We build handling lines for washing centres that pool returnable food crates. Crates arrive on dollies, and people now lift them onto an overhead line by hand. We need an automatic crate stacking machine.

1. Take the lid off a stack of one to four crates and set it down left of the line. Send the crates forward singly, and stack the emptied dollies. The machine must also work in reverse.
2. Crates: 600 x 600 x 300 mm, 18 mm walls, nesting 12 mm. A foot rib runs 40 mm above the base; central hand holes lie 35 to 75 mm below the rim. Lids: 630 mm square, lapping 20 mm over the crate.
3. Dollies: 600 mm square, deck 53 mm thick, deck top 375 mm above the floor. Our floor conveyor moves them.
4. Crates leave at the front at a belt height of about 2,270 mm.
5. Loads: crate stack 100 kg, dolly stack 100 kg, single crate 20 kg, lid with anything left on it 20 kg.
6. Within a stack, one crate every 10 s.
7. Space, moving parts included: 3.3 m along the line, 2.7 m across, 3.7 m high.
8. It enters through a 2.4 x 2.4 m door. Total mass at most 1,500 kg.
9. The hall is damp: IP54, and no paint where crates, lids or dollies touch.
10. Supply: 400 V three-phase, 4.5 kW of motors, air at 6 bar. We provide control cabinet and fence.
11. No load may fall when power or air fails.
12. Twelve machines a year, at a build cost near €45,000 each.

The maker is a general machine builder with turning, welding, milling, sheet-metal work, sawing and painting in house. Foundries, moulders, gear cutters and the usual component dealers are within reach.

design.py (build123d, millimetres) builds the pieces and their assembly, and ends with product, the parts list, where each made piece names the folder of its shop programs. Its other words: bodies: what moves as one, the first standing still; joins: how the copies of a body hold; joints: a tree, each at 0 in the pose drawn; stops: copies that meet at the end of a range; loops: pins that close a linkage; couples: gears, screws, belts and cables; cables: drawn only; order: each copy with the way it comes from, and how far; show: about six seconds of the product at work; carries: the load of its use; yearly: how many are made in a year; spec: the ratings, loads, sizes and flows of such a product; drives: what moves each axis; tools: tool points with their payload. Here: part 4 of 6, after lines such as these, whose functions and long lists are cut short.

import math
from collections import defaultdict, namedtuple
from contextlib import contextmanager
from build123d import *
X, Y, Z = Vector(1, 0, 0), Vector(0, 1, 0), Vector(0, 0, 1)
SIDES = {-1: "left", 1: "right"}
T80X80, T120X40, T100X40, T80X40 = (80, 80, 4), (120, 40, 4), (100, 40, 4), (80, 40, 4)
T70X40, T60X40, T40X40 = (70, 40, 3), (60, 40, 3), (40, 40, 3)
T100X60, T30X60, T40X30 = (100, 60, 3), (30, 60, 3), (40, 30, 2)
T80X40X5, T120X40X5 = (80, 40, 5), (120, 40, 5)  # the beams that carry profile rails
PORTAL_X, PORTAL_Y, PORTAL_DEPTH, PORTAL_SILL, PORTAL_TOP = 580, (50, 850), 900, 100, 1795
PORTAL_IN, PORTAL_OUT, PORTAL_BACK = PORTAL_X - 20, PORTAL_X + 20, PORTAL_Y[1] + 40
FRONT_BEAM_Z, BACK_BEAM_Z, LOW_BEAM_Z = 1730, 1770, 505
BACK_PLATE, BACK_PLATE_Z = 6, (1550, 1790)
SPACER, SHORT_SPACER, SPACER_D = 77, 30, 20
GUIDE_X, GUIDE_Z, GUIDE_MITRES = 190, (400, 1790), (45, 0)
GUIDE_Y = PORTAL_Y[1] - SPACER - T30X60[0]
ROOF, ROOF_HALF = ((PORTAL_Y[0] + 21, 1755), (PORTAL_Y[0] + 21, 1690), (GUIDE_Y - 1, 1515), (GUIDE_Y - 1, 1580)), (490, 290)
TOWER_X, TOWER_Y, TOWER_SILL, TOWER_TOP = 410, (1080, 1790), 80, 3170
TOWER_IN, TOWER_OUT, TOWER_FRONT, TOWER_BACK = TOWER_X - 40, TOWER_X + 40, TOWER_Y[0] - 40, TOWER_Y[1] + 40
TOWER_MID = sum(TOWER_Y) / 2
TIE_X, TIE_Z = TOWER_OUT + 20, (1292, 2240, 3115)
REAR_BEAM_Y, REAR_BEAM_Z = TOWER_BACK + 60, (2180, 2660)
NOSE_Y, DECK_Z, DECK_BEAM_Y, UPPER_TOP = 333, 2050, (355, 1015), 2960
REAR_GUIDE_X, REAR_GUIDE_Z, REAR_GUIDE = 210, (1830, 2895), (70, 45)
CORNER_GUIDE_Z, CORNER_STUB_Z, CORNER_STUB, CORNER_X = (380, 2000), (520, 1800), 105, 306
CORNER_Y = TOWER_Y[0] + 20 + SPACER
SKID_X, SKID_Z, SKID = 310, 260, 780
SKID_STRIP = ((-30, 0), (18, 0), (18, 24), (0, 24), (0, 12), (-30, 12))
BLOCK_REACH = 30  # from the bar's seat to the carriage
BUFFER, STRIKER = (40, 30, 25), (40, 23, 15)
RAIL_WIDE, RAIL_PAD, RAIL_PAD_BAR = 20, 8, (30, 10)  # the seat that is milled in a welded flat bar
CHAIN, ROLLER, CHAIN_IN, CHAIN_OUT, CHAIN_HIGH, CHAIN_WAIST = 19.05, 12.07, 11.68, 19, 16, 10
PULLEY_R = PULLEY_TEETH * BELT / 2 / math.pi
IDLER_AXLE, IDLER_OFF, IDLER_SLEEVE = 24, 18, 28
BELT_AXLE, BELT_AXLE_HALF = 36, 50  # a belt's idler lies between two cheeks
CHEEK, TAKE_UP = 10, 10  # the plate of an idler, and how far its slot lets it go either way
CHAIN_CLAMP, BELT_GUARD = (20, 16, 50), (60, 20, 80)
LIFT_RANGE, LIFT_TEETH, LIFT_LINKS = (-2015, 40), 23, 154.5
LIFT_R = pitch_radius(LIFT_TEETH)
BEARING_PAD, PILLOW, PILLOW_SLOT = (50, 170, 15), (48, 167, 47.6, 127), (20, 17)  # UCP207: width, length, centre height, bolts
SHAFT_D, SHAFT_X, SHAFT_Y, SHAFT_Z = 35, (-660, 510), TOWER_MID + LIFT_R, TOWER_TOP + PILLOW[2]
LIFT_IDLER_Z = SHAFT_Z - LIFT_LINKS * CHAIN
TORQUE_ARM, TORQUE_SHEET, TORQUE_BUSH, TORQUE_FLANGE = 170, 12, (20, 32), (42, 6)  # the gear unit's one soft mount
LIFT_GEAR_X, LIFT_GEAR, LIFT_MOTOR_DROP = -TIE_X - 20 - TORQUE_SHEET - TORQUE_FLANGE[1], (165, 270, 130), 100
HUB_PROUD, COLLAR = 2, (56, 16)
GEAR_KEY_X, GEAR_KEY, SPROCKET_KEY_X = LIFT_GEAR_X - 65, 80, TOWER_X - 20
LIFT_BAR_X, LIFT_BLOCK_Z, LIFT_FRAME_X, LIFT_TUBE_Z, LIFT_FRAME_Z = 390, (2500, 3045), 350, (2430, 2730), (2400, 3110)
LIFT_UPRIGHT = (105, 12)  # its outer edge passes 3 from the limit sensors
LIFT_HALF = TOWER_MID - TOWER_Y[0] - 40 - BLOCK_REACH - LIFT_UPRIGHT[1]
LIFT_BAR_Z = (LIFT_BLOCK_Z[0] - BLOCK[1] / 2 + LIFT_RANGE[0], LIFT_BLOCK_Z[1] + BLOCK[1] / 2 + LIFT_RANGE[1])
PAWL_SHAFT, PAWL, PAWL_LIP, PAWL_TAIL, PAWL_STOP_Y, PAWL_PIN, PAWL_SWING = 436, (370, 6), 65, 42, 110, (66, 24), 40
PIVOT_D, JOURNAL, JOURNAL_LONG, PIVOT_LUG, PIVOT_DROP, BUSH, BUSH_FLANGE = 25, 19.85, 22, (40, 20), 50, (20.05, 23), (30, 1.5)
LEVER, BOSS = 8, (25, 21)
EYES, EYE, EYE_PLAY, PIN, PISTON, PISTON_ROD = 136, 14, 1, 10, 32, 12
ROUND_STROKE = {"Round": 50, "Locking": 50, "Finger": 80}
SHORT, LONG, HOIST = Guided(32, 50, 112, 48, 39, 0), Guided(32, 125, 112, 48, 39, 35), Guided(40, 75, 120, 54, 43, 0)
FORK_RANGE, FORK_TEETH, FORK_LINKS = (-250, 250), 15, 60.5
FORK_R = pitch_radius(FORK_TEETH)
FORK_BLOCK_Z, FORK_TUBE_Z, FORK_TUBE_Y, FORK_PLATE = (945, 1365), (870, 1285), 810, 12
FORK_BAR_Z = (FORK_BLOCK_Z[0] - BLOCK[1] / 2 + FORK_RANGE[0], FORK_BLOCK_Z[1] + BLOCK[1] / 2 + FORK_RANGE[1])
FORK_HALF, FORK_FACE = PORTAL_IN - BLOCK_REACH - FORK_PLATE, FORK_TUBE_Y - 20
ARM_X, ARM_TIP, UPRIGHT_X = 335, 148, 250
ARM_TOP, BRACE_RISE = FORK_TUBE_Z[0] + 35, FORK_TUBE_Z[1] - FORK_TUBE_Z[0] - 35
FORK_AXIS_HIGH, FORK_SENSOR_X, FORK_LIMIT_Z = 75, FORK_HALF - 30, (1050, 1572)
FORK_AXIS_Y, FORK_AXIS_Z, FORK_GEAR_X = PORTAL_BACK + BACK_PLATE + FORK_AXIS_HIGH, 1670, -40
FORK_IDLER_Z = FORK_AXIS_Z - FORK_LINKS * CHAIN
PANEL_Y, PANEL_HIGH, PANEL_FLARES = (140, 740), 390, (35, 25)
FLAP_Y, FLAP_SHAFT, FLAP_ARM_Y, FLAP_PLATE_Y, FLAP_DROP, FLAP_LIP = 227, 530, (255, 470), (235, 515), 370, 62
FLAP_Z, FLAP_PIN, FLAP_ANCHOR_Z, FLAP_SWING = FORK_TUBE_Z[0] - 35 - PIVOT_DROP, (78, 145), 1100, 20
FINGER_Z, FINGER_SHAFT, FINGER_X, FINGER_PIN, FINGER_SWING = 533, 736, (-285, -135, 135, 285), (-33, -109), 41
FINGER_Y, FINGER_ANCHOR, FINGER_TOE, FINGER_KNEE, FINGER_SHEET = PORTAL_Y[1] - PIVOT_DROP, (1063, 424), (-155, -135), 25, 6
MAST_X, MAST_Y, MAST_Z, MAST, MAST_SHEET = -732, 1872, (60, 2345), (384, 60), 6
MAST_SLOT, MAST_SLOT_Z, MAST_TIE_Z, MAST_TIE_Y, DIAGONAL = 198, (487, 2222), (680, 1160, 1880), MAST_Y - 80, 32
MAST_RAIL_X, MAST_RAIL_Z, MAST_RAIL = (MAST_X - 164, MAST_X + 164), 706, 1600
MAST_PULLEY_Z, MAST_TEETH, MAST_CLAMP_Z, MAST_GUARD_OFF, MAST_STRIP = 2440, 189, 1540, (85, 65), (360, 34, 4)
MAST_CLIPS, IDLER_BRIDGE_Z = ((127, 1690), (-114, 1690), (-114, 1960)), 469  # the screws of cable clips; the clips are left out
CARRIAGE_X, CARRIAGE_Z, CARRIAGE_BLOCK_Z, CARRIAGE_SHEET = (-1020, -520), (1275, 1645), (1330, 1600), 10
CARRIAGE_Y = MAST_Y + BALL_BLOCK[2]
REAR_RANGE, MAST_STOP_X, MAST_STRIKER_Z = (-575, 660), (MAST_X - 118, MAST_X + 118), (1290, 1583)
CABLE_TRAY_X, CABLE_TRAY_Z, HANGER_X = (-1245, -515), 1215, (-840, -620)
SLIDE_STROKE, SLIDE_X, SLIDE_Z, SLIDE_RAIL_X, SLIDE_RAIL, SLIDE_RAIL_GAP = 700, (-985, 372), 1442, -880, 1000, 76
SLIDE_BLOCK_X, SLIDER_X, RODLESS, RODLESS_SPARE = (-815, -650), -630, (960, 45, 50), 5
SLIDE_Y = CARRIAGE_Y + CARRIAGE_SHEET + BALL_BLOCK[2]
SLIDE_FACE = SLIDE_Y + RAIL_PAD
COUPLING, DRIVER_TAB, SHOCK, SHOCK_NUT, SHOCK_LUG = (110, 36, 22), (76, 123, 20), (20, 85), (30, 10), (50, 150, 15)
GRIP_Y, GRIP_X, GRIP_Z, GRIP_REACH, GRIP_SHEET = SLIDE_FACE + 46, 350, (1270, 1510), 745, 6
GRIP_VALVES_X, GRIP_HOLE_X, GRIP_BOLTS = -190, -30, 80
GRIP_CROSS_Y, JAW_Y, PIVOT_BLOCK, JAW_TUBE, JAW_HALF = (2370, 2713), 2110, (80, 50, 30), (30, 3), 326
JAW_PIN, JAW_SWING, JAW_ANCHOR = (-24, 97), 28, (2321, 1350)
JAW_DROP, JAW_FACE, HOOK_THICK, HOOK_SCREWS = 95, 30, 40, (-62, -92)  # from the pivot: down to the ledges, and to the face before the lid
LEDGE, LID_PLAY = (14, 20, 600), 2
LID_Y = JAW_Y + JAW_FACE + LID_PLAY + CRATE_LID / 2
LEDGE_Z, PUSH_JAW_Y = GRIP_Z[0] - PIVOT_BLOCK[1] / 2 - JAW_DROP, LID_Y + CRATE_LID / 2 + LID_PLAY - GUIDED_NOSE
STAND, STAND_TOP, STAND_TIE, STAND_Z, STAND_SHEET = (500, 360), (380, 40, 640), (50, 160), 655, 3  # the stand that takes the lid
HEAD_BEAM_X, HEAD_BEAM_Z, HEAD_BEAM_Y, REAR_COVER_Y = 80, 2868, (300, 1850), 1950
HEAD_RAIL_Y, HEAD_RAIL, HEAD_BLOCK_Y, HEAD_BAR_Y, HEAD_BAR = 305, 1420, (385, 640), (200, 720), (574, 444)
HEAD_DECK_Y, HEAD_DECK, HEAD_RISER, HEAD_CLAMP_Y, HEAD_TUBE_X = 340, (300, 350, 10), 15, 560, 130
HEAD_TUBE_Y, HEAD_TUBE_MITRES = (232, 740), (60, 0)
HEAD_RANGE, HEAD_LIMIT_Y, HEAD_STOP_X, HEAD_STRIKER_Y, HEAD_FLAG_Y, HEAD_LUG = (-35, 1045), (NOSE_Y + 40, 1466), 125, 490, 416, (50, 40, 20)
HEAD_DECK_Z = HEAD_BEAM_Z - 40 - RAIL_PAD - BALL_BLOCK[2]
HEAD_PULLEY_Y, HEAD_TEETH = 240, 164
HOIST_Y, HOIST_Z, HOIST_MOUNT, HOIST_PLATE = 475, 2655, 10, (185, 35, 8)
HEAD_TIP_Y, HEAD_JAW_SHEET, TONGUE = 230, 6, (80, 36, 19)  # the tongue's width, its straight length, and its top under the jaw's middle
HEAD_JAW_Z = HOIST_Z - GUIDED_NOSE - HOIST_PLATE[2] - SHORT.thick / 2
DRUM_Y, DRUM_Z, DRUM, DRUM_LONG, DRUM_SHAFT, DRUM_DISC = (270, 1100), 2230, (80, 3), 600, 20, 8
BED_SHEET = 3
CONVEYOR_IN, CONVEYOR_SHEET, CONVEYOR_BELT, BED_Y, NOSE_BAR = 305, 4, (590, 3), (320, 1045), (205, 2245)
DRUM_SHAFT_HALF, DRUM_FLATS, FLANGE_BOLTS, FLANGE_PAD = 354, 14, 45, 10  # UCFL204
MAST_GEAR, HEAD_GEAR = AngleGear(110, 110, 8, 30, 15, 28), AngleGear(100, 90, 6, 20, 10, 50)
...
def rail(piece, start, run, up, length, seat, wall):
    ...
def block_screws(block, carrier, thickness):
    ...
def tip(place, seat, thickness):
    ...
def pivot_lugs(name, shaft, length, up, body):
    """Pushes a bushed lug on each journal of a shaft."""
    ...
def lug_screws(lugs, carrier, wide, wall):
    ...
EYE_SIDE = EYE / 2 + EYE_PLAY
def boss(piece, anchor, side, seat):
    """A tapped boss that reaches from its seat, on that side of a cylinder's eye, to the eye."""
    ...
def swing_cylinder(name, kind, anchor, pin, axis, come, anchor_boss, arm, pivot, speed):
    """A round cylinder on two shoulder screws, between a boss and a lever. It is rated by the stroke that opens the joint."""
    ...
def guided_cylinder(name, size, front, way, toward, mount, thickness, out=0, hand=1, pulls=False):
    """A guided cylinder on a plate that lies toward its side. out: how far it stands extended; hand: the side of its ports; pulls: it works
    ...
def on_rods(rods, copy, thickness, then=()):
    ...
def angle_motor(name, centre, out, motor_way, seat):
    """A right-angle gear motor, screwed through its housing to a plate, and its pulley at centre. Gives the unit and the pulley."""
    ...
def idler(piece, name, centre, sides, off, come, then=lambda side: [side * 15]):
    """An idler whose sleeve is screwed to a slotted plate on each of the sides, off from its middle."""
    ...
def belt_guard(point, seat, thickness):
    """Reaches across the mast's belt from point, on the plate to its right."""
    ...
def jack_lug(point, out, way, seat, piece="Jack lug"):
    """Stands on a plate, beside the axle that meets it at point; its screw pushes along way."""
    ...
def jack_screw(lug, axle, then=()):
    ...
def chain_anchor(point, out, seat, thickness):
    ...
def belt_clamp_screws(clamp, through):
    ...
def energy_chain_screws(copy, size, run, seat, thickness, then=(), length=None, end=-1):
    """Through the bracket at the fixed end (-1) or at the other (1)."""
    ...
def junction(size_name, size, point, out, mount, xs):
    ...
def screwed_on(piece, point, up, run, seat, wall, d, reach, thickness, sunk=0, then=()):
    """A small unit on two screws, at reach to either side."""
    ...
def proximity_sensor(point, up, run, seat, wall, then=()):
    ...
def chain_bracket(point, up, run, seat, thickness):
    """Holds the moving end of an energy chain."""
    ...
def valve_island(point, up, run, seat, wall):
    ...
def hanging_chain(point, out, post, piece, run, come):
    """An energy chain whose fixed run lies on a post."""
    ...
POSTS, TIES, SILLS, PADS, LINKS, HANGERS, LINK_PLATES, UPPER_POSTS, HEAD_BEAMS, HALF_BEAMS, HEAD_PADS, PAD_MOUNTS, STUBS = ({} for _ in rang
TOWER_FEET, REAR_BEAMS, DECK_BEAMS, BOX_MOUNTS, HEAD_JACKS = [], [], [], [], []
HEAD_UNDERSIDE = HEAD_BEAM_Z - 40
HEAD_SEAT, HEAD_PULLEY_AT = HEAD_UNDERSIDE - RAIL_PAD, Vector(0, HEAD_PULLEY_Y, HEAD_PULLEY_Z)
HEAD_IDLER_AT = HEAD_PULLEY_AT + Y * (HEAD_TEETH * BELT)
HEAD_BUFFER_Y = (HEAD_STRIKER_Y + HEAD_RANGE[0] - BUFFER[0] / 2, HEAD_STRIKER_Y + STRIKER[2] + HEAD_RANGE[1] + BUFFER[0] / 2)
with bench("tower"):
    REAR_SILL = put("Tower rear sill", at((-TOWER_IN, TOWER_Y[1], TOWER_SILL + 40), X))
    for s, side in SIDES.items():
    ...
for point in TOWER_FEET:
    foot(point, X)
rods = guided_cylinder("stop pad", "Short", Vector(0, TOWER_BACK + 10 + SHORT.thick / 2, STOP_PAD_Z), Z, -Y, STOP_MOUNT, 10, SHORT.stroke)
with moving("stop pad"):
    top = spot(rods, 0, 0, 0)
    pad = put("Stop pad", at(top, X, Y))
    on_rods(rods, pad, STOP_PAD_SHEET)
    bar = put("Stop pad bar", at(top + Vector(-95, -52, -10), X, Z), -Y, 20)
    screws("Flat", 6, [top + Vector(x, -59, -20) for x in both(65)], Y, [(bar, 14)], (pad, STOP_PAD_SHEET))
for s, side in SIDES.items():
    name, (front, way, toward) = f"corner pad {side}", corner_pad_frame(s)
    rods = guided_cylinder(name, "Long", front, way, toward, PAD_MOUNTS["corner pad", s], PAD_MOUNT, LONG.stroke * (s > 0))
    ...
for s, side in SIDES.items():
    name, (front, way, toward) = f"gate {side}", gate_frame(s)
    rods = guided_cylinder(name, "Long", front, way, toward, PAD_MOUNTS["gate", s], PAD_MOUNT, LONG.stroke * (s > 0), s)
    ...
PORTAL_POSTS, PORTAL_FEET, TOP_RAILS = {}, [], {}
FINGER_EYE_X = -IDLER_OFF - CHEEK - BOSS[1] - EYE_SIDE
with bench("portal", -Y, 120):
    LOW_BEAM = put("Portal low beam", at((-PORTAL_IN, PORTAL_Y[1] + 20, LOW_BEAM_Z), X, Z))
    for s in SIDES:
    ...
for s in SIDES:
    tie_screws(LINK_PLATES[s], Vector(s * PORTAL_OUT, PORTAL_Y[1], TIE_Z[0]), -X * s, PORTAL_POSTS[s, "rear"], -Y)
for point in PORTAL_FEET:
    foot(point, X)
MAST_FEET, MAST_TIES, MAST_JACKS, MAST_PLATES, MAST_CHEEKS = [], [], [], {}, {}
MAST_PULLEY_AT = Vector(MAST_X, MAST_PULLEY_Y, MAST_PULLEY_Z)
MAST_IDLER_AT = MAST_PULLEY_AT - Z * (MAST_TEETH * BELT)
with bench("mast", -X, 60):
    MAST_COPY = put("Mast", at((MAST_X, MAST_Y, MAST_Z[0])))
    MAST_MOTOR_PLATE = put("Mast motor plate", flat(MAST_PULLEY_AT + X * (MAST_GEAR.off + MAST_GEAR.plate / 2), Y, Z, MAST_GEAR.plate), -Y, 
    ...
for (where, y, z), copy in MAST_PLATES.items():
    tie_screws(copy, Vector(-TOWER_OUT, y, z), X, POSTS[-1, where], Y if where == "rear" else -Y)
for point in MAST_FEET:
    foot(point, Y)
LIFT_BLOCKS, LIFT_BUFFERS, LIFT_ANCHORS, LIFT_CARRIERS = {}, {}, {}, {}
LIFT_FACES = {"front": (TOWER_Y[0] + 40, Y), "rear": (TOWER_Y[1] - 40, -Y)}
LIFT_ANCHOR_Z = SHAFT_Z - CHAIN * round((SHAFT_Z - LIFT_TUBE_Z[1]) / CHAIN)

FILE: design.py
for s, side in SIDES.items():
    lift, pawl, out = f"lift {side}", f"pawl {side}", X * s
    for where, (y, up) in LIFT_FACES.items():
        LIFT_BUFFERS[s] = guide_bar("Lift guide bar", Vector(s * LIFT_BAR_X, y, 0), up, LIFT_BAR_Z, POSTS[s, where])
    pivot = Vector(s * LIFT_FRAME_X, TOWER_MID, LIFT_FRAME_Z[0] - PIVOT_DROP)
    lever_y = TOWER_MID + PAWL_SHAFT / 2 - 9
    pin = Vector(s * (LIFT_FRAME_X + PAWL_PIN[0]), lever_y - LEVER / 2 - EYE_SIDE, pivot.Z + PAWL_PIN[1])
    anchor, pawl_top = pin + Z * (EYES + ROUND_STROKE["Round"] + 1), pivot.Z + PIVOT_D / 2 + PAWL[1]
    with bench(lift, Z, 950), moving(lift):
        tubes = [put("Lift lower tube", at((s * LIFT_FRAME_X, TOWER_MID - s * LIFT_HALF, LIFT_TUBE_Z[0]), Y * s, Z))]
        uprights = {}
        for where, (y, up) in LIFT_FACES.items():
            middle = Vector(s * (LIFT_FRAME_X - 20 + LIFT_UPRIGHT[0] / 2), y, sum(LIFT_FRAME_Z) / 2) + up * (BLOCK_REACH + LIFT_UPRIGHT[1] / 2)
            uprights[where] = put("Lift upright", flat(middle, out, Z, LIFT_UPRIGHT[1]), -up, weld=tubes)
        tubes.append(put("Lift upper tube", at((s * LIFT_FRAME_X, TOWER_MID - s * LIFT_HALF, LIFT_TUBE_Z[1]), Y * s, Z), -out, weld=uprights.values()))
        seat = put("Pawl anchor plate", flat((s * (LIFT_FRAME_X + 20), anchor.Y - EYE_SIDE - BOSS[1] - 4, LIFT_FRAME_Z[0]), out, Z, 8), out, weld=tubes)
        anchor_boss = boss("Cylinder boss", anchor, -Y, seat)
        chain_end = Vector(s * (LIFT_FRAME_X + 20), LIFT_CARRIER[1] + SMALL_CARRIER[2], LIFT_CARRIER[2] + LIFT_CARRIER_RUNS[1] - CHAIN_BRACKET[1] / 2)
        tab = put("Carrier tab", laid(chain_end, Z, out), out, weld=tubes[:1])
        stops = [put("Pawl stop", flat((s * (LIFT_FRAME_X + 20), TOWER_MID + y, pawl_top), out, Z, 8), out, weld=tubes[:1]) for y in both(PAWL_STOP_Y)]
        pad = put("Anchor pad", at((s * (LIFT_FRAME_X + 20), TOWER_MID, LIFT_ANCHOR_Z), out), out, weld=tubes[1:])
        with bench(pawl, -Z), moving(pawl):
            shaft = put("Pawl shaft", at(pivot - Y * (PAWL_SHAFT / 2), Y))
            blade = put("Pawl", at(pivot + Z * (PIVOT_D / 2), Z, out), weld=[shaft])
            arm = put("Pawl lever", flat((pivot.X, lever_y, pivot.Z), out, Z, LEVER), Y, 40, [shaft])
            lugs = pivot_lugs(pawl, shaft, PAWL_SHAFT, Z, lift)
        lug_screws(lugs, tubes[0], T60X40[0], T60X40[2])
        joint("hinge", pawl, lift, pivot, Y * s, (0, PAWL_SWING), [(blade, stops[0])])
        swing_cylinder(pawl, "Round", anchor, pin, -Y * s, out, anchor_boss, arm, pivot, 60)
        for where, (y, up) in LIFT_FACES.items():
            LIFT_BLOCKS[s] = [slide_block(Vector(s * LIFT_BAR_X, y, z), up, uprights[where], LIFT_UPRIGHT[1], -up, 20) for z in LIFT_BLOCK_Z]
        panel = put("Lift panel", flat((s * (LIFT_FRAME_X - 21), TOWER_MID, sum(LIFT_TUBE_Z) / 2), Y, Z, 2), -out, 10)
        for z, tube_copy in zip(LIFT_TUBE_Z, tubes):
            screws("Button", 6, [(s * (LIFT_FRAME_X - 22), TOWER_MID + y, z) for y in (-180, -60, 60, 180)], out, [(panel, 2)], (tube_copy, 3))
        chain_bracket(chain_end + out * CARRIER_TAB[2], out, Z, tab, CARRIER_TAB[2])
        LIFT_ANCHORS[s] = chain_anchor(Vector(s * TOWER_X, TOWER_MID, LIFT_ANCHOR_Z), out, pad, TOWER_X - CHAIN_CLAMP[0] - LIFT_FRAME_X - 20)
    for where, (y, up) in LIFT_FACES.items():
        top_buffer = buffer(Vector(s * LIFT_BAR_X, y, LIFT_BAR_Z[1] + BUFFER[1] / 2), up, Z, POSTS[s, where], 4)
    joint("slide", lift, "frame", (s * LIFT_BAR_X, TOWER_MID, LIFT_TUBE_Z[1]), Z, LIFT_RANGE, [(LIFT_BLOCKS[s][0], LIFT_BUFFERS[s]), (LIFT_BLOCKS[s][1], top_buffer)])
    TOOLS.append({"on": blade, "at": listed(spot(blade, 8 - PAWL_LIP, 0, PAWL[1])), "payload_kg": 50})

SHAFT_AT = Vector(0, SHAFT_Y, SHAFT_Z)
SPROCKETS, PILLOWS = {}, {}
with bench("cross shaft", Z, 120), moving("cross shaft"):
    put("Cross shaft", at(SHAFT_AT, X, Y))
    for s in SIDES:
        reach = abs(SHAFT_X[s > 0]) - TOWER_X + 45
        fit_key(SHAFT_D, SHAFT_AT + X * (s * SPROCKET_KEY_X), X, Y, "cross shaft")
        SPROCKETS[s] = put("Lift sprocket", at(SHAFT_AT + X * (s * TOWER_X), -X * s, Y), X * s, reach)
        set_screw(SPROCKETS[s], 8, 22, SHAFT_D, 70)
        place = at(SHAFT_AT + X * (s * TIE_X), -X * s, -Y * s)
        PILLOWS[s], inner = put_unit(("Pillow block", place, "frame"), ("Pillow block ring", place, "cross shaft"), X * s, reach)
        set_screw(inner, 6, 22, SHAFT_D, 50)
    collar = put("Shaft collar", at(SHAFT_AT + X * (LIFT_GEAR_X + HUB_PROUD), X, Y), -X, LIFT_GEAR_X - SHAFT_X[0] + 25)
    set_screw(collar, 8, COLLAR[1] / 2, SHAFT_D, COLLAR[0])
    fit_key(SHAFT_D, SHAFT_AT + X * GEAR_KEY_X, X, Y, "cross shaft", "Gear key")
for s in SIDES:
    points = [(s * TIE_X, SHAFT_Y + y, TOWER_TOP + 18) for y in both(PILLOW[3] / 2)]
    screws("Hex", 14, points, -Z, [(None, 18)], (PADS[s], BEARING_PAD[2]), length=35, washer="Washer 14")
# The gear unit rides on the shaft between two collars; only a soft bush takes its torque
gear_face = SHAFT_AT + X * LIFT_GEAR_X
torque_pin, sleeve_long = gear_face - Z * TORQUE_ARM, TORQUE_SHEET + 2 * TORQUE_FLANGE[1]
for s in SIDES:
    put("Torque bush", at(torque_pin + X * (sleeve_long + s * TORQUE_SHEET) / 2, -X * s), X * s, 10)
put("Torque sleeve", at(torque_pin, X), -X, 30)
LIFT_UNIT = put_unit(("Lift motor", at(gear_face, -X, -Y), "frame"), ("Lift motor output", at(gear_face, -X, Y), "cross shaft"), -X, 170)
screws("Hex", 12, [torque_pin + X * sleeve_long], -X, [(None, sleeve_long)], (LIFT_UNIT[0], 22), blind=True, washer="Large washer 12")
collar = put("Shaft collar", at(gear_face - X * (LIFT_GEAR[2] + HUB_PROUD), -X, -Y), -X, 21, body="cross shaft", then=[Z * 150])
set_screw(collar, 8, COLLAR[1] / 2, SHAFT_D, COLLAR[0])
joint("hinge", "cross shaft", "frame", SHAFT_AT, X)
for s, side in SIDES.items():
    centre = Vector(s * TOWER_X, SHAFT_Y, LIFT_IDLER_Z)
    wheel = idler("Lift idler", f"lift idler {side}", centre, [-X * s], IDLER_OFF, Z, lambda side: [side * 160, Y * 700])
    chain = put_loop("Lift chain", at(centre, X, Y))
    turn = -math.degrees(1 / LIFT_R)
    if s < 0:
        belt_drive("lift left", "cross shaft", turn, LIFT_ANCHORS[s], SPROCKETS[s], chain)
    else:
        belt_drive("cross shaft", "lift right", 1 / turn, SPROCKETS[s], LIFT_ANCHORS[s], chain)
    belt_idler(f"lift idler {side}", "cross shaft", wheel, SPROCKETS[s], chain)
    carrier = LIFT_CARRIERS[s] = put("Lift energy chain", at((s * LIFT_CARRIER[0], *LIFT_CARRIER[1:]), X, Y), -Z, 30)
    energy_chain_screws(carrier, SMALL_CARRIER, LIFT_CARRIER_RUNS[0], HANGERS[s], 3)
drive("lift left", LIFT_UNIT, motor_pull(1.5, 21, LIFT_R), 500, 1.8, True)


# ---------------------------------------------------------------- Fingers, A2 fork and A3 flaps

finger_pivot = Vector(0, FINGER_Y, FINGER_Z)
with bench("fingers", -Y), moving("fingers"):
    shaft = put("Finger shaft", at(finger_pivot - X * (FINGER_SHAFT / 2), X))
    arm = put("Swing lever", flat(finger_pivot + X * (FINGER_EYE_X + EYE_SIDE + LEVER / 2), Y, Z, LEVER), -X, FINGER_SHAFT / 2, [shaft])
    fingers = [put("Finger", at(finger_pivot + X * x, X, Y), weld=[shaft]) for x in FINGER_X]
    for x, finger in zip(FINGER_X, fingers):
        tip(at(finger_pivot + Vector(x, FINGER_TOE[0] + 25, FINGER_TOE[1] + FINGER_SHEET / 2), Z, -Y), finger, FINGER_SHEET)
    lugs = pivot_lugs("fingers", shaft, FINGER_SHAFT, Y, "frame")
lug_screws(lugs, LOW_BEAM, *T100X40[1:])
joint("hinge", "fingers", "frame", finger_pivot, X, (0, FINGER_SWING))
swing_cylinder("fingers", "Finger", Vector(FINGER_EYE_X, *FINGER_ANCHOR), finger_pivot + Vector(FINGER_EYE_X, *FINGER_PIN), -X, -Z, FINGER_BOSS, arm, finger_pivot, 70)
cover = put("Finger cover", at((0, PORTAL_Y[1], LOW_BEAM_Z + 50), X, Y), Z, 170)
screws("Button", 6, [(x, PORTAL_Y[1] + 20, LOW_BEAM_Z + 52) for x in both(70)], -Z, [(cover, 2)], (LOW_BEAM, 4))

gear_face = Vector(FORK_GEAR_X, FORK_AXIS_Y, FORK_AXIS_Z)
with bench("fork drive", -Z, 220):
    FORK_UNIT = put_unit(("Fork motor", at(gear_face, X, Y), "frame"), ("Fork motor output", at(gear_face, X, Y), "fork sprocket"), X)
    fit_key(25, gear_face - X * (FORK_GEAR_X + 14), X, Y, "fork sprocket")
    FORK_SPROCKET = put("Fork sprocket", at((0, FORK_AXIS_Y, FORK_AXIS_Z), -X, Y), X, 50, body="fork sprocket")
    set_screw(FORK_SPROCKET, 6, 22, 25, 56)
points = [(FORK_GEAR_X - x, PORTAL_BACK, FORK_AXIS_Z + z) for x in (25, 115) for z in both(63)]
screws("Hex", 8, points, Y, [(BACK_WALL, BACK_PLATE)], (FORK_UNIT[0], 20), length=25, then=[-Y * 330])
joint("hinge", "fork sprocket", "frame", (0, FORK_AXIS_Y, FORK_AXIS_Z), X)
FORK_WHEEL = idler("Fork idler", "fork idler", Vector(0, FORK_AXIS_Y, FORK_IDLER_Z), [-X], IDLER_OFF, Z)

FORK_SEATS = {s: Vector(s * PORTAL_IN, PORTAL_Y[1], 0) for s in SIDES}
FORK_BUFFERS = {s: guide_bar("Fork guide bar", FORK_SEATS[s], -X * s, FORK_BAR_Z, PORTAL_POSTS[s, "rear"], [-X * s * 40, -Y * 900]) for s in SIDES}
FORK_ANCHOR_Z = FORK_AXIS_Z - CHAIN * math.ceil((FORK_AXIS_Z - FORK_TUBE_Z[1]) / CHAIN)
FORK_PLATES, ARMS = {}, {}
with bench("fork", -Y, 250), moving("fork"):
    tubes = [put("Fork cross tube", at((-FORK_HALF, FORK_TUBE_Y, FORK_TUBE_Z[0]), X, Z))]
    uprights = {s: put("Fork upright", at((s * UPRIGHT_X, FORK_TUBE_Y, ARM_TOP)), weld=tubes) for s in SIDES}
    tubes.append(put("Fork cross tube", at((-FORK_HALF, FORK_TUBE_Y, FORK_TUBE_Z[1]), X, Z), weld=uprights.values()))
    chain_lug = put("Chain lug", flat((-CHAIN_CLAMP[0] - CHAIN_LUG / 2, FORK_TUBE_Y + 20, FORK_ANCHOR_Z), Y, Z, CHAIN_LUG), Y, weld=tubes[1:])
    put("Sensor flag", flat((FORK_SENSOR_X, FORK_TUBE_Y + 20 + SENSOR_FLAG[0] / 2, FORK_TUBE_Z[1] + 25), Y, Z, SENSOR_FLAG[2]), Y, weld=tubes[1:])
    chain_end = Vector(FORK_CARRIER[0] - BRACKET_REACH, *FORK_BRACKET)
    tab = put("Fork carrier tab", flat((chain_end.X - 4, FORK_TUBE_Y + 20, FORK_TUBE_Z[1]), Y, Z, 8), Y, weld=tubes[1:])
    eye_y = FORK_FACE - BOSS[1] - EYE_SIDE
    lever_y = eye_y - EYE_SIDE - LEVER / 2
    for s in SIDES:
        FORK_PLATES[s] = put("Fork side plate", flat((s * (FORK_HALF + FORK_PLATE / 2), PORTAL_Y[1], FORK_TUBE_Z[0]), Y, Z, FORK_PLATE), X * s, weld=tubes)
        arm = put(f"{SIDES[s]} fork arm".capitalize(), at((s * ARM_X, FORK_FACE, FORK_TUBE_Z[0]), -Y, Z), -Y, weld=tubes[:1])
        close("Cap 70x40", arm, FORK_FACE - ARM_TIP, [1])
        start = Vector(s * ARM_X, FORK_FACE, ARM_TOP) + (Z if s < 0 else -Y) * BRACE_RISE
        brace = put("Fork brace", at(start, (Y + Z).normalized() * s, (Y - Z).normalized()), X * s, weld=[arm, tubes[1]])
        ARMS[s] = arm, brace, boss("Cylinder boss", Vector(s * UPRIGHT_X, eye_y, FLAP_ANCHOR_Z), Y, uprights[s])
    for s, side in SIDES.items():
        flap, out, pivot = f"flap {side}", X * s, Vector(s * ARM_X, FLAP_Y, FLAP_Z)
        arm, brace, anchor_boss = ARMS[s]
        with bench(flap, out, 80), moving(flap):
            shaft = put("Flap shaft", at(pivot, Y))
            hangers = [put("Flap arm", at((pivot.X, y, FLAP_Z - FLAP_DROP)), -Y, y - FLAP_Y + 45, [shaft]) for y in FLAP_ARM_Y[::-1]]
            bore(hangers[0], Vector(pivot.X, FLAP_ARM_Y[1] - T40X30[1] / 2, FLAP_Z), Y, PIVOT_D, T40X30[1])
            flap_plate = put("Flap plate", at((pivot.X, sum(FLAP_PLATE_Y) / 2, FLAP_Z - FLAP_DROP), -Y * s, out), -out, weld=hangers)
            flap_lever = put("Flap lever", flat((pivot.X, lever_y, FLAP_Z), out, Z, LEVER), Y, 40, [shaft])
            lugs = pivot_lugs(flap, shaft, FLAP_SHAFT, Z, "fork")
        lug_screws(lugs, arm, T70X40[0], T70X40[2])
        joint("hinge", flap, "fork", pivot, -Y * s, (0, FLAP_SWING))
        pin = Vector(s * (ARM_X + FLAP_PIN[0]), eye_y, FLAP_Z + FLAP_PIN[1])
        swing_cylinder(flap, "Locking", Vector(s * UPRIGHT_X, eye_y, FLAP_ANCHOR_Z), pin, Y * s, (out + Z).normalized(), anchor_boss, flap_lever, pivot, 50)
        face = s * (ARM_X - 22)
        panel = put(f"{side} side panel".capitalize(), at((face, PANEL_Y[0], ARM_TOP - 70), X, Y), -out, 120)
        screws("Button", 6, [(face, y, FORK_TUBE_Z[0]) for y in (185, 450, 700)], out, [(panel, 2)], (arm, 3))
        screws("Button", 6, [(face, FORK_FACE - u, FORK_TUBE_Z[1] - u) for u in (120, BRACE_RISE - 120)], out, [(panel, 2)], (brace, 3))
        TOOLS.append({"on": flap_plate, "at": [s * (ARM_X - FLAP_LIP), sum(FLAP_PLATE_Y) / 2, FLAP_Z - FLAP_DROP + 3], "payload_kg": 50})
    chain_bracket(chain_end, X, Z, tab, 8)
    FORK_ANCHOR = chain_anchor(Vector(0, FORK_AXIS_Y - FORK_R, FORK_ANCHOR_Z), X, chain_lug, CHAIN_LUG)
for s in SIDES:
    with moving("fork"):
        blocks = [slide_block(FORK_SEATS[s] + Z * z, -X * s, FORK_PLATES[s], FORK_PLATE, Z, FORK_BAR_Z[1] - z + 35, [-X * s * 100, -Y * 450]) for z in FORK_BLOCK_Z]
    top_buffer = buffer(FORK_SEATS[s] + Z * (FORK_BAR_Z[1] + BUFFER[1] / 2), -X * s, Z, PORTAL_POSTS[s, "rear"], 4, [-X * s * 40, -Y * 900])
joint("slide", "fork", "frame", (0, PORTAL_Y[1], sum(FORK_BLOCK_Z) / 2), Z, FORK_RANGE, [(blocks[0], FORK_BUFFERS[1]), (blocks[1], top_buffer)])
chain = put_loop("Fork chain", at((0, FORK_AXIS_Y, FORK_IDLER_Z), X, Y))
belt_drive("fork", "fork sprocket", -math.degrees(1 / FORK_R), FORK_ANCHOR, FORK_SPROCKET, chain)
belt_idler("fork idler", "fork sprocket", FORK_WHEEL, FORK_SPROCKET, chain)
drive("fork", FORK_UNIT, motor_pull(1.1, 23, FORK_R), 300, 1.8, True)


# ---------------------------------------------------------------- Stack guides, roof and skids

def spacer(point, way, guide, piece="Long spacer"):
    """A tapped post, welded on a guide; its free end lies at point."""
    return put(piece, at(point, way), -way, 15, [guide])


def stand_off(post, far, near=()):
    """A screw from inside a tube of the frame into a guide's post."""
    way = heading(post, Z)
    point = spot(post, 0, 0, -far[1] - sum(t for _, t in near))
    screws_in_tube(8, [point], way, near, far, [], (post, 16), blind=True, length=16)


STACK_GUIDES = {}
for s, side in SIDES.items():
    with bench(f"stack guide {side}", -Y, 90, [-Z * 130, -Y * 800]):
        STACK_GUIDES[s] = put("Stack guide", at((s * GUIDE_X, GUIDE_Y + T30X60[0] / 2, GUIDE_Z[0]), Z, -Y))
        low, high = (spacer((s * GUIDE_X, PORTAL_Y[1], z), -Y, STACK_GUIDES[s]) for z in (LOW_BEAM_Z - 25, BACK_BEAM_Z))
    stand_off(low, (LOW_BEAM, *T100X40[1:]))
    stand_off(high, (BACK_BEAM, *T40X40[1:]), [(BACK_WALL, BACK_PLATE)])
roof = put("Roof tray", at((0, *ROOF[1]), X, Y), -Z, 100)
screws("Button", 6, [(x, ROOF[0][0] + 1, FRONT_BEAM_Z) for x in (-450, -150, 150, 450)], -Y, [(roof, 2)], (FRONT_BEAM, 4))
for s, side in SIDES.items():
    screws("Button", 6, [(s * GUIDE_X, GUIDE_Y - 2, ROOF[3][1] - 15)], Y, [(roof, 2)], (STACK_GUIDES[s], 3))
    with bench(f"corner guide {side}", -X * s, 80):
        guide = put("Corner guide", at((s * CORNER_X, CORNER_Y, sum(CORNER_GUIDE_Z) / 2), Z * s, X * s))
        posts = [spacer((s * (CORNER_X - 21), TOWER_Y[0] + 20, z), Y, guide) for z in CORNER_STUB_Z]
    for post, z in zip(posts, CORNER_STUB_Z):
        stand_off(post, (STUBS[s, z], *T40X40[1:]))
    with bench(f"rear guide {side}", -Y, 130):
        guide = put("Rear guide", at((s * REAR_GUIDE_X, REAR_BEAM_Y - 20 - SPACER, REAR_GUIDE_Z[0])))
        posts = [spacer((s * REAR_GUIDE_X, REAR_BEAM_Y - 20, z), -Y, guide) for z in REAR_BEAM_Z]
    for post, beam in zip(posts, REAR_BEAMS):
        stand_off(post, (beam, *T60X40[1:]))
    start = Vector(s * SKID_X, TOWER_MID - s * SKID / 2, SKID_Z)
    with bench(f"skid {side}", -X * s):
        skid = put("Skid", at(start, Y * s, Z))
        close("Skid cap", skid, SKID)
        posts = [(where, spacer((s * TOWER_IN, y, SKID_Z + z), -X * s, skid, "Short spacer")) for y, where in zip(TOWER_Y, ("front", "rear")) for z in both(25)]
        strip = put("Skid strip", at(start + Vector(0, s * SKID, 50), -Y * s, X * s))
        screws("Flat", 6, [(s * (SKID_X + SKID_STRIP[1][0] / 2), TOWER_MID + y, SKID_Z + 74) for y in (-340, 0, 340)], -Z, [(strip, 24)], (skid, 3))
    for where, post in posts:
        stand_off(post, (POSTS[s, where], *T80X80[1:]))


# ---------------------------------------------------------------- A7: the upper conveyor

CONVEYOR_SIDES, CONVEYOR_OUT = {}, CONVEYOR_IN + CONVEYOR_SHEET
nose_axis, motor_axis = (Vector(0, y, DRUM_Z) for y in DRUM_Y)


def conveyor_cheek(s):
    """A side with its bearing pad and jack lug."""
    out = X * s
    with bench(f"conveyor side {SIDES[s]}", out):
        cheek = CONVEYOR_SIDES[s] = put(f"{SIDES[s]} conveyor side".capitalize(), at(nose_axis + out * CONVEYOR_IN, X, Y))
        pad = put("Flange pad", at(nose_axis + out * CONVEYOR_OUT, out, Z), out, 20, [cheek])
        lug = jack_lug(motor_axis + out * CONVEYOR_OUT, out, Y, cheek, "Conveyor jack lug")
    return cheek, pad, lug


with bench("conveyor", -Y, 900):
    bed = put("Slider bed", at((0, BED_Y[0], DRUM_Z + DRUM[0] / 2 - 0.3), Y, X))
    left = conveyor_cheek(-1)
    nose = put("Nose bar", at((-CONVEYOR_IN, *NOSE_BAR), X), X)
    with bench("nose drum", X), moving("nose drum"):
        drum = put("Drum shell", at(nose_axis - X * (DRUM_LONG / 2), X))
        discs = [put("Drum disc", flat(nose_axis + X * (s * (DRUM_LONG / 2 - 8)), Y, Z, DRUM_DISC), X * s, 20, [drum]) for s in SIDES]
        put("Drum shaft", at(nose_axis, X, Y), X, 670, discs)
    CONVEYOR_UNIT = put_unit(("Drum motor", at(motor_axis, X, Y), "frame"), ("Drum motor shell", at(motor_axis, X, Y), "drive drum"), X)
    belt = put("Conveyor belt", at(nose_axis, X, -Z), X, 700)
    for s, (cheek, pad, lug) in zip(SIDES, (left, conveyor_cheek(1))):
        face, out, sheet = s * CONVEYOR_OUT, X * s, (cheek, CONVEYOR_SHEET)
        screws("Button", 5, [(face, y, DRUM_Z + 18) for y in (BED_Y[0] + 50, sum(BED_Y) / 2, BED_Y[1] - 50)], -out, [sheet], (bed, BED_SHEET))
        screws("Hex", 8, [(face, *NOSE_BAR)], -out, [sheet], (nose, 18), blind=True)
        place = at(nose_axis + out * (CONVEYOR_OUT + FLANGE_PAD), out, Z)
        housing, inner = put_unit(("Flange bearing", place, "frame"), ("Flange bearing ring", place, "nose drum"), out, 45)
        screws("Hex", 10, [spot(housing, x, 0, 11) for x in both(FLANGE_BOLTS)], -out, [(housing, 11)], (pad, FLANGE_PAD))
        for x in both(FLANGE_BOLTS):
            bore(cheek, spot(pad, x, 0, 0), -out, THREAD[10][1], CONVEYOR_SHEET)
        set_screw(inner, 6, 28, DRUM_SHAFT, 32)
        JOINS.append([put("Bearing cap", place, out, 30), housing, "snap"])
        jack_screw(lug, DRUM_SHAFT)
        strip = put("Conveyor guide", at((face + s * 8, sum(BED_Y) / 2 - s * 280, DRUM_Z + 60), Y * s, Z), out, 20)
        screws("Flat", 4, [(face + s * 16, sum(BED_Y) / 2 + y, DRUM_Z + 52) for y in (-230, 0, 230)], -out, [(strip, 16)], sheet)
for s, cheek in CONVEYOR_SIDES.items():
    for y, beam in zip(DECK_BEAM_Y, DECK_BEAMS):
        screws("Hex", 8, [(s * (CONVEYOR_IN + 31), y, DECK_Z + CONVEYOR_SHEET)], -Z, [(cheek, CONVEYOR_SHEET)], (beam, 4))
joint("hinge", "drive drum", "frame", motor_axis, X)
joint("hinge", "nose drum", "frame", nose_axis, X)
belt_idler("nose drum", "drive drum", drum, CONVEYOR_UNIT[1], belt)
drive("drive drum", CONVEYOR_UNIT, motor_pull(0.25, 20, 1000), 430, 1.8)


# ---------------------------------------------------------------- A6: the head

head_under = HEAD_DECK_Z - HEAD_DECK[2]

bar_top, HEAD_BLOCKS = head_under - T60X40[0], []
for s in SIDES:
    rail("Head rail", Vector(s * HEAD_BEAM_X, HEAD_RAIL_Y, HEAD_SEAT), Y, -Z, HEAD_RAIL, HEAD_PADS[s], RAIL_PAD)
    for y in HEAD_BLOCK_Y[::-1]:
        HEAD_BLOCKS.append(put("Ball block", laid((s * HEAD_BEAM_X, y, HEAD_SEAT), Y, -Z), -Y, y - HEAD_PULLEY_Y + 100, body="head"))
ends = [buffer(Vector(-HEAD_STOP_X, y, HEAD_UNDERSIDE), -Z, X, lug, HEAD_LUG[2]) for y, lug in zip(HEAD_BUFFER_Y, HEAD_LUGS)]
seats = ((HALF_BEAMS[1], 4), (HEAD_SENSOR_SEAT, HEAD_LUG[2]))
LIMITS = {"head": [proximity_sensor(Vector(HEAD_STOP_X, y, HEAD_UNDERSIDE), -Z, -X, *seat) for y, seat in zip(HEAD_LIMIT_Y, seats)]}
with bench("head", -Z, 60, [-Y * 650]), moving("head"):
    deck = put("Head deck", at((0, HEAD_DECK_Y, head_under)))
    tubes = [put("Head tube", at((s * HEAD_TUBE_X, HEAD_TUBE_Y[0], head_under - 30), Y, Z), -Z, weld=[deck]) for s in SIDES]
    slope = (-Y).rotate(Axis.X, -HEAD_TUBE_MITRES[0])
    for tube_copy in tubes:
        put("Beam cap", at(spot(tube_copy, 0, 0, 0), slope, X.cross(slope)), slope, 10, [tube_copy])
    striker_z = HEAD_DECK_Z + STRIKER[1] / 2
    striker = put("Striker", at((-HEAD_STOP_X, HEAD_STRIKER_Y, striker_z), Y, X), weld=[deck])
    put("Striker", flat((HEAD_STOP_X, HEAD_FLAG_Y, striker_z), Y, Z, STRIKER[2]), weld=[deck])
    chain_end = Vector(HEAD_TUBE_X + 20, HEAD_CARRIER[1] - HEAD_CARRIER_RUNS[1] + CHAIN_BRACKET[1] / 2, HEAD_CARRIER[2] - SMALL_CARRIER[2])
    tab = put("Carrier tab", laid(chain_end, Y, X), X, weld=tubes[1:])
    for piece, y, long in zip(("Head front bar", "Head rear bar"), HEAD_BAR_Y, HEAD_BAR):
        close("Cap 70x40", put(piece, at((-long / 2, y, bar_top - 35), X, Z), -Z, weld=tubes), long)
    mount = put("Hoist mount", flat((0, HOIST_Y + (HOIST.thick + HOIST_MOUNT) / 2, HOIST_Z), X, Z, HOIST_MOUNT), -Z, weld=[deck])
    chain_bracket(chain_end + X * CARRIER_TAB[2], X, Y, tab, CARRIER_TAB[2])
    riser = put("Clamp riser", at((0, HEAD_CLAMP_Y, HEAD_DECK_Z)), Z, 20)
    HEAD_CLAMP = put("Belt clamp", at((0, HEAD_CLAMP_Y, HEAD_DECK_Z + HEAD_RISER)), Z, 20)
    belt_clamp_screws(HEAD_CLAMP, [(deck, HEAD_DECK[2]), (riser, HEAD_RISER)])
    rods = guided_cylinder("head hoist", "Hoist", Vector(0, HOIST_Y, HOIST_Z), -Z, Y, mount, HOIST_MOUNT, hand=-1, pulls=True)
    seat = put("Head cylinder plate", PLACE_OF[rods], -Z, 20, body="head hoist")
    on_rods(rods, seat, HOIST_PLATE[2])
    for s, side in SIDES.items():
        name, out = f"head jaw {side}", X * s
        rods = guided_cylinder(name, "Short", Vector(s * HOIST_PLATE[0], HOIST_Y, HEAD_JAW_Z), out, Z, seat, HOIST_PLATE[2], SHORT.stroke / 2)
        with moving(name):
            jaw = put("Head jaw", PLACE_OF[rods], out, 20)
            on_rods(rods, jaw, HEAD_JAW_SHEET)
            for end in SIDES:
                tip(at(spot(jaw, end * HEAD_TIP_Y, 0, HEAD_JAW_SHEET), out, heading(jaw, X) * end), jaw, HEAD_JAW_SHEET)
        TOOLS.append({"on": jaw, "at": listed(spot(jaw, 0, -TONGUE[2], TONGUE[1])), "payload_kg": 10})
for block in HEAD_BLOCKS:
    block_screws(block, deck, HEAD_DECK[2])
joint("slide", "head", "frame", (0, HOIST_Y, HEAD_SEAT), Y, HEAD_RANGE, [(striker, end) for end in ends])
HEAD_UNIT, pulley = angle_motor("Head", HEAD_PULLEY_AT, X, Z, HEAD_MOTOR_PLATE)
wheel = idler("Belt idler", "head idler", HEAD_IDLER_AT, [-X, X], BELT_AXLE_HALF, Y)
for lug in HEAD_JACKS:
    jack_screw(lug, BELT_AXLE, [-Y * 120, Z * 550])
belt = put_loop("Head belt", at(HEAD_PULLEY_AT, X, -Z))
belt_drive("head", "head pulley", math.degrees(1 / PULLEY_R), HEAD_CLAMP, pulley, belt)
belt_idler("head idler", "head pulley", wheel, pulley, belt)
drive("head", HEAD_UNIT, motor_pull(0.55, 10, PULLEY_R), 600, 1.8, True)
cover = put("Front cover", at((HEAD_BEAM_X + 20, HEAD_PULLEY_Y - 65, HEAD_BEAM_Z + 15)), -Y, 190)
screws("Button", 5, [(HEAD_BEAM_X + 22, HEAD_BEAM_Y[0] + 25, HEAD_BEAM_Z + z) for z in both(15)], -X, [(cover, 2)], (HEAD_BEAMS[1], T80X40X5[2]))
cover = put("Rear cover", at((0, REAR_COVER_Y, HEAD_SEAT), Z, -X), Y, 140)
for s in SIDES:
    screws("Button", 5, [(s * (HEAD_BEAM_X + 22), HEAD_BEAM_Y[1] - 15, HEAD_BEAM_Z + z) for z in both(15)], -X * s, [(cover, 2)], (HEAD_BEAMS[s], T80X40X5[2]))
HEAD_CHAIN = put("Head energy chain", at(HEAD_CARRIER, -X, -Z), X, 80)
energy_chain_screws(HEAD_CHAIN, SMALL_CARRIER, HEAD_CARRIER_RUNS[0], HEAD_CHAIN_SEAT, HEAD_CARRIER_MOUNT, [X * 80, -Y * 200, Z * 500], length=10)


# ---------------------------------------------------------------- A4 rear lift, A5 slide and the gripper

MAST_BLOCKS = []
for x in MAST_RAIL_X:
    rail("Mast rail", Vector(x, MAST_Y, MAST_RAIL_Z), Z, Y, MAST_RAIL, MAST_COPY, MAST_SHEET)
    MAST_BLOCKS += [put("Ball block", laid((x, MAST_Y, z), Z, Y), Z, MAST_Z[1] - z + 45, body="rear lift") for z in CARRIAGE_BLOCK_Z]
MAST_ENDS = [z + end for z, end in zip(MAST_STRIKER_Z, REAR_RANGE)]
for x in MAST_STOP_X:
    ends = [buffer(Vector(x, MAST_Y, z + s * BUFFER[1] / 2), Y, Z, MAST_COPY, MAST_SHEET) for s, z in zip(SIDES, MAST_ENDS)]
LIMITS["rear lift"] = [proximity_sensor(Vector(MAST_STOP_X[1], MAST_Y, z - s * 30), Y, Z * s, MAST_COPY, MAST_SHEET) for s, z in zip(SIDES, MAST_ENDS)]
strip = put("Mast head strip", laid((MAST_X, MAST_Y, MAST_Z[1] - MAST_STRIP[1] / 2), Z, Y), Y, 20)
for kind, d, reach in (("Hex", 6, 160), ("Button", 5, 60)):
    screws(kind, d, [spot(strip, x, 0, MAST_STRIP[2]) for x in both(reach)], -Y, [(strip, MAST_STRIP[2])], (MAST_COPY, MAST_SHEET))
screws("Button", 6, [(MAST_X + x, MAST_Y, z) for x, z in MAST_CLIPS], -Y, [], (MAST_COPY, MAST_SHEET), washer="Washer 6")
MAST_UNIT, MAST_PULLEY = angle_motor("Mast", MAST_PULLEY_AT, -X, -Y, MAST_MOTOR_PLATE)
MAST_WHEEL = idler("Belt idler", "mast idler", MAST_IDLER_AT, [X, -X], BELT_AXLE_HALF, Y, lambda side: [Z * (TAKE_UP - 1), side * CHEEK, -Y * 100])
for lug in MAST_JACKS:
    jack_screw(lug, BELT_AXLE)
belt_guard(MAST_IDLER_AT + Vector(BELT_AXLE_HALF, 0, MAST_GUARD_OFF[0]), MAST_CHEEKS[1], CHEEK)
belt_guard(MAST_PULLEY_AT + Vector(MAST_GEAR.off, 0, -MAST_GUARD_OFF[1]), MAST_MOTOR_PLATE, MAST_GEAR.plate)

carriage_face, beam_top, beam_back, arm_z = CARRIAGE_Y + CARRIAGE_SHEET, SLIDE_Z + 60, GRIP_Y - GRIP_SHEET, GRIP_Z[0] + 20
SLIDE_RAIL_Z = [SLIDE_Z + z for z in both(SLIDE_RAIL_GAP / 2)]
RODLESS_AT = Vector(SLIDER_X, SLIDE_FACE + 17, beam_top)
slider_top = RODLESS_AT + Z * (RODLESS[2] + 14)
SHOCK_Z, SHOCK_SET = slider_top.Z + COUPLING[2] + DRIVER_TAB[2] / 2, 30  # and from its head to its lug


def shock_lug(s, y, seat):
    """The lug of the shock absorber on that side of the driver tab, on a face at y."""
    x = SLIDER_X + s * (DRIVER_TAB[0] / 2 + SHOCK_SET + SHOCK_LUG[2] / 2) + SLIDE_STROKE * (s > 0)
    return put("Shock lug", flat((x, y + SHOCK_LUG[0] / 2, SHOCK_Z), Y, Z, SHOCK_LUG[2]), Y, weld=[seat])


def shock_absorber(s, lug):
    """Its head looks at the driver tab; two nuts set it, so that it stops the slide 5 short of the cylinder's end."""
    centre, out = spot(lug, 0, 0, SHOCK_LUG[2] / 2), X * s
    copy = put("Shock absorber", at(centre - out * (SHOCK_LUG[2] / 2 + SHOCK_SET), -out), out, 55)
    for way in (out, -out):
        put("Shock nut", at(centre + way * (SHOCK_LUG[2] / 2), way), way, 45)
    return copy


with bench("rear carriage", Y, 120), moving("rear lift"):
    CARRIAGE = put("Rear carriage plate", flat((MAST_X, CARRIAGE_Y + CARRIAGE_SHEET / 2, CARRIAGE_Z[0]), X, Z, CARRIAGE_SHEET))
    for x in MAST_STOP_X:
        strikers = [put("Striker", at((x, CARRIAGE_Y, z - s * STRIKER[1] / 2), -Y), -Y, weld=[CARRIAGE]) for s, z in zip(SIDES, MAST_STRIKER_Z)]
    blocks = [put("Ball block", laid((x, SLIDE_Y, z), X, -Y), Y, 20) for x in SLIDE_BLOCK_X for z in SLIDE_RAIL_Z]
    for block in blocks:
        block_screws(block, CARRIAGE, CARRIAGE_SHEET)
    MAST_CLAMP = put("Belt clamp", at((MAST_X, CARRIAGE_Y, MAST_CLAMP_Z), -Y), -Y, 20)
    belt_clamp_screws(MAST_CLAMP, [(CARRIAGE, CARRIAGE_SHEET)])
    for x in both(22):
        chain_bracket(Vector(MAST_CARRIER[0] + x, CARRIAGE_Y, MAST_CARRIER[2] + MAST_CARRIER_RUNS[1] - CHAIN_BRACKET[1] / 2), -Y, Z, CARRIAGE, CARRIAGE_SHEET)
    with bench("rear slide", X, 290), moving("rear slide"):
        beam = put("Slide beam", at((SLIDE_X[0], SLIDE_FACE + 20, SLIDE_Z), X, Z))
        close("Beam cap", beam, SLIDE_X[1] - SLIDE_X[0], [1])
        pads = [rail_seat("Slide rail pad", Vector(SLIDE_RAIL_X, SLIDE_Y, z), X, -Y, SLIDE_RAIL, beam, T120X40X5[2]) for z in SLIDE_RAIL_Z]
        shock_lugs = {-1: shock_lug(-1, beam_back, beam)}
        with bench("gripper frame", Y):
            back = put("Gripper back plate", flat((0, GRIP_Y - GRIP_SHEET / 2, GRIP_Z[0]), X, Z, GRIP_SHEET))
            shock_lugs[1] = shock_lug(1, GRIP_Y, back)
            arms = {s: put("Gripper arm", at((s * GRIP_X, GRIP_Y, arm_z), Y), Y, weld=[back]) for s in SIDES}
            cross = [put("Gripper cross tube", at((20 - GRIP_X, y, arm_z), X), weld=arms.values()) for y in GRIP_CROSS_Y]
            for s in SIDES:
                put("Gripper cheek", flat((s * (GRIP_X + 20 + GRIP_SHEET / 2), GRIP_Y, GRIP_Z[0]), Y, Z, GRIP_SHEET), X * s, weld=[back, arms[s]])
            anchor = Vector(0, *JAW_ANCHOR)
            anchor_boss = boss("Cylinder boss", anchor, -X, put("Jaw anchor plate", flat(anchor - X * (EYE_SIDE + BOSS[1] + 4), Y, Z, 8), weld=cross[:1]))
            seat = put("Jaw cylinder plate", at((0, PUSH_JAW_Y, GRIP_Z[0] - 8)), -Z, weld=cross[1:])
        points = [(k * GRIP_BOLTS, GRIP_Y, z) for z, every in zip(SLIDE_RAIL_Z, (2, 1)) for k in range(-4, 5, every)]
        screws("Hex", 6, points, -Y, [(back, GRIP_SHEET)], (beam, T120X40X5[2]))
        for z, pad in zip(SLIDE_RAIL_Z, pads):
            rail("Slide rail", Vector(SLIDE_RAIL_X, SLIDE_Y, z), X, -Y, SLIDE_RAIL, pad, RAIL_PAD)
        chain_end = Vector(SLIDE_CARRIER[0] + SLIDE_CARRIER_RUNS[1] - CHAIN_BRACKET[1] / 2, beam_back, SLIDE_CARRIER[2] + SMALL_CARRIER[2])
        chain_bracket(chain_end, -Y, X, back, GRIP_SHEET)
        RODLESS_UNIT = put_unit(("Rodless cylinder", at(RODLESS_AT), "rear slide"), ("Rodless slider", at(RODLESS_AT), "rear lift"), Z, 20)
        points = [spot(RODLESS_UNIT[0], x, 0, 6) for x in (-RODLESS_DEAD - 13, RODLESS[0] - RODLESS_DEAD + 13)]
        screws("Cap", 6, points, -Z, [(RODLESS_UNIT[0], 6)], (beam, T120X40X5[2]))
        coupling = put("Floating coupling", at(slider_top), Z, 20, body="rear lift")
        screws("Cap", 6, [spot(coupling, x, 0, 6) for x in both(46)], -Z, [(coupling, 6)], (RODLESS_UNIT[1], 9), blind=True)
        shocks = [shock_absorber(s, lug) for s, lug in shock_lugs.items()]
        GRIP_VALVES = valve_island(Vector(GRIP_VALVES_X, GRIP_Y, GRIP_Z[0] + 75), Y, X, back, GRIP_SHEET)
        # Both jaws reach under the lid's skirt, and stop just short of its sides: the lid lies on their ledges
        pivot = Vector(0, JAW_Y, GRIP_Z[0] - PIVOT_BLOCK[1] / 2)
        with bench("swing jaw", -Z, 140), moving("swing jaw"):
            shaft = put("Jaw tube", at(pivot - X * (GRIP_X + PIVOT_BLOCK[2] / 2), X))
            arm = put("Jaw lever", flat(pivot + X * (EYE_SIDE + LEVER / 2), Y, Z, LEVER), X, GRIP_X + 20, [shaft])
            sides = {s: put("Jaw side", flat(pivot + X * (s * (JAW_HALF + LEVER / 2)), Y, Z, LEVER), X * s, 50, [shaft]) for s in SIDES}
            put("Jaw bar", flat(pivot + Vector(0, -18, 30 - JAW_DROP), X, Z, 8), -Y, weld=sides.values())
            for s in SIDES:
                hook = put("Lid hook", flat(pivot + X * (s * (JAW_HALF - HOOK_THICK / 2)), Y, Z, HOOK_THICK), Y, 70)
                points = [pivot + Vector(s * (JAW_HALF - HOOK_THICK), 8, z) for z in HOOK_SCREWS]
                screws("Cap", 6, points, X * s, [(hook, HOOK_THICK)], (sides[s], LEVER), then=[Y * 70], washer="Washer 6")
            lugs = {s: put("Pivot block", flat(pivot + X * (s * GRIP_X), -Y * s, Z, PIVOT_BLOCK[2]), X * s, 40, body="rear slide") for s in SIDES}
        for s in SIDES:
            points = [pivot + Vector(s * GRIP_X, y, -PIVOT_BLOCK[1] / 2) for y in both(28)]
            screws("Cap", 6, points, Z, [(lugs[s], PIVOT_BLOCK[1])], (arms[s], 3), washer="Washer 6")
        joint("hinge", "swing jaw", "rear slide", pivot, -X, (0, JAW_SWING))
        swing_cylinder("swing jaw", "Locking", anchor, pivot + Vector(0, *JAW_PIN), X, Z, anchor_boss, arm, pivot, 60)
        rods = guided_cylinder("push jaw", "Short", Vector(0, PUSH_JAW_Y, GRIP_Z[0] - 8 - SHORT.thick / 2), Y, Z, seat, 8, hand=-1, pulls=True)
        with moving("push jaw"):
            jaw, face = put("Push jaw", flat(spot(rods, 0, 0, 3), X, Z, 6), Y, 20), spot(rods, 0, 0, 0).Y
            on_rods(rods, jaw, 6)
            ledge = put("Jaw ledge", at((-LEDGE[2] / 2, face - LEDGE[0] / 2, LEDGE_Z - LEDGE[1] / 2), X, Z), -Z, 30)
            screws("Flat", 6, [(x, face - LEDGE[0], LEDGE_Z - LEDGE[1] / 2) for x in (-270, -90, 90, 270)], Y, [(ledge, LEDGE[0])], (jaw, 6))
        TOOLS.append({"on": back, "at": [0, LID_Y, LEDGE_Z], "payload_kg": 20})
    tab = put("Driver tab", at((SLIDER_X, carriage_face, slider_top.Z + COUPLING[2])), Z, 70)
    screws("Flat", 8, [(SLIDER_X + x, CARRIAGE_Y, SHOCK_Z) for x in (-24, 0, 24)], Y, [(CARRIAGE, CARRIAGE_SHEET)], (tab, 18), blind=True)
    screws("Cap", 6, [spot(coupling, x, 0, COUPLING[2] + DRIVER_TAB[2]) for x in both(18)], -Z, [(tab, DRIVER_TAB[2])], (coupling, 12), blind=True)
joint("slide", "rear lift", "frame", (MAST_X, MAST_Y, SLIDE_Z), Z, REAR_RANGE, zip(strikers, ends))
joint("slide", "rear slide", "rear lift", (SLIDER_X, SLIDE_Y, SLIDE_Z), -X, (0, SLIDE_STROKE), [(shock, tab) for shock in shocks])
drive("rear slide", RODLESS_UNIT[::-1], thrust(PISTON), 400)
for block in MAST_BLOCKS:
    block_screws(block, CARRIAGE, CARRIAGE_SHEET)
belt = put_loop("Mast belt", at(MAST_IDLER_AT, X, Y))
belt_drive("rear lift", "mast pulley", math.degrees(1 / PULLEY_R), MAST_CLAMP, MAST_PULLEY, belt)
belt_idler("mast idler", "mast pulley", MAST_WHEEL, MAST_PULLEY, belt)
drive("rear lift", MAST_UNIT, motor_pull(1.1, 15, PULLEY_R), 400, 1.8, True)

with moving("rear lift"):
    with bench("cable tray", Y, 100):
        tray = put("Cable tray", at((CABLE_TRAY_X[0], SLIDE_CARRIER[1], CABLE_TRAY_Z), X, Y))
        hangers = [put("Tray hanger", at((x, carriage_face, CABLE_TRAY_Z), X, Y), -Z, weld=[tray]) for x in HANGER_X]
    for x, hanger in zip(HANGER_X, hangers):
        screws("Button", 6, [(x, carriage_face + 3, CABLE_TRAY_Z + z) for z in (85, 130)], -Y, [(hanger, 3)], (CARRIAGE, CARRIAGE_SHEET))
    carrier = SLIDE_CHAIN = put("Slide energy chain", at(SLIDE_CARRIER, Y, Z), -X, 750)
    energy_chain_screws(carrier, SMALL_CARRIER, SLIDE_CARRIER_RUNS[0], tray, 2)
mast_side, trough_y = MAST_X - MAST[0] / 2, MAST_CARRIER[1] - WIDE_CARRIER[2] - WIDE_CARRIER[1] / 2
trough = put("Carrier trough", at((mast_side, trough_y, 340)), -X)
screws("Button", 6, [(mast_side - 2, MAST_Y - 40, z) for z in (400, 800, 1100)], X, [(trough, 2)], (MAST_COPY, MAST_SHEET), length=8)
carrier = MAST_CHAIN = put("Mast energy chain", at(MAST_CARRIER, X, Y), -Z, 400)
energy_chain_screws(carrier, WIDE_CARRIER, MAST_CARRIER_RUNS[0], trough, 2)

# The lid stand, where the slide sets the lid down
with bench("lid stand", Y, 100):
    stand = put("Lid stand", at((-SLIDE_STROKE, LID_Y - STAND[1] / 2, 0)))
    put("Lid stand top", at((-SLIDE_STROKE - STAND_TOP[2] / 2, LID_Y, STAND_Z), X, -Y), weld=[stand])
    stand_tie = put("Lid stand tie", at((-SLIDE_STROKE - STAND_TIE[1] / 2, (MAST_Y + LID_Y - STAND[1] / 2) / 2, 110), X, Y), -Y, weld=[stand])
screws("Hex", 6, [(x - SLIDE_STROKE, MAST_Y + STAND_SHEET, 140) for x in both(50)], -Y, [(stand_tie, STAND_SHEET)], (MAST_COPY, MAST_SHEET))


# ---------------------------------------------------------------- Ducts, boxes, valves and sensors

ORANGE_DUCT_Y, GREY_DUCT_X = 1390, -605
duct = put("Orange duct", at((-TIE_X - 20, ORANGE_DUCT_Y, TIE_Z[0] - 38), Z, Y), -X, 20)
for z in TIE_Z[:2]:
    screws("Button", 6, [(-TIE_X - 22, ORANGE_DUCT_Y + y, z) for y in both(25)], X, [(duct, 2)], (TIES[-1, z], 4))
duct = put("Grey duct", at((GREY_DUCT_X, MAST_TIE_Y - 20, 330), Z, -X), -Y, 20)
for z, tie in zip(MAST_TIE_Z, MAST_TIES):
    screws("Button", 6, [(GREY_DUCT_X, MAST_TIE_Y - 22, z)], Y, [(duct, 2)], (tie, 3), then=[Z * 60, -Y * 200])
LOWER_BOX, UPPER_BOX = (junction("Large", LARGE_BOX, Vector(BOX_X, TOWER_BACK + BOX_MOUNT, z), Y, mount, (-80, -28)) for z, mount in zip(BOX_Z, BOX_MOUNTS))
PORTAL_BOX, LOW_BOX = (junction("Small", SMALL_BOX, spot(mount, 0, 0, BOX_MOUNT), X, mount, both(40)) for mount in SMALL_MOUNTS)
FORK_CHAIN = hanging_chain(Vector(FORK_CARRIER[0], TOWER_FRONT, FORK_CARRIER[2]), -Y, POSTS[1, "front"], "Fork energy chain", FORK_CARRIER_RUNS[0], -Z)
FRAME_VALVES = valve_island(Vector(TOWER_OUT, TOWER_Y[0], 1050), X, Z, POSTS[1, "front"], 4)
AIR_UNIT = screwed_on("Air unit", Vector(TOWER_OUT, TOWER_Y[0], 760), X, Z, POSTS[1, "front"], 4, 5, Y * 27, 55)
SENSOR_HUB = screwed_on("Sensor hub", Vector(-TOWER_OUT, TOWER_Y[1], 920), -X, Z, POSTS[-1, "rear"], 4, 5, Z * (SOCKETS * SOCKET_PITCH / 2 + 8), 22, 6)
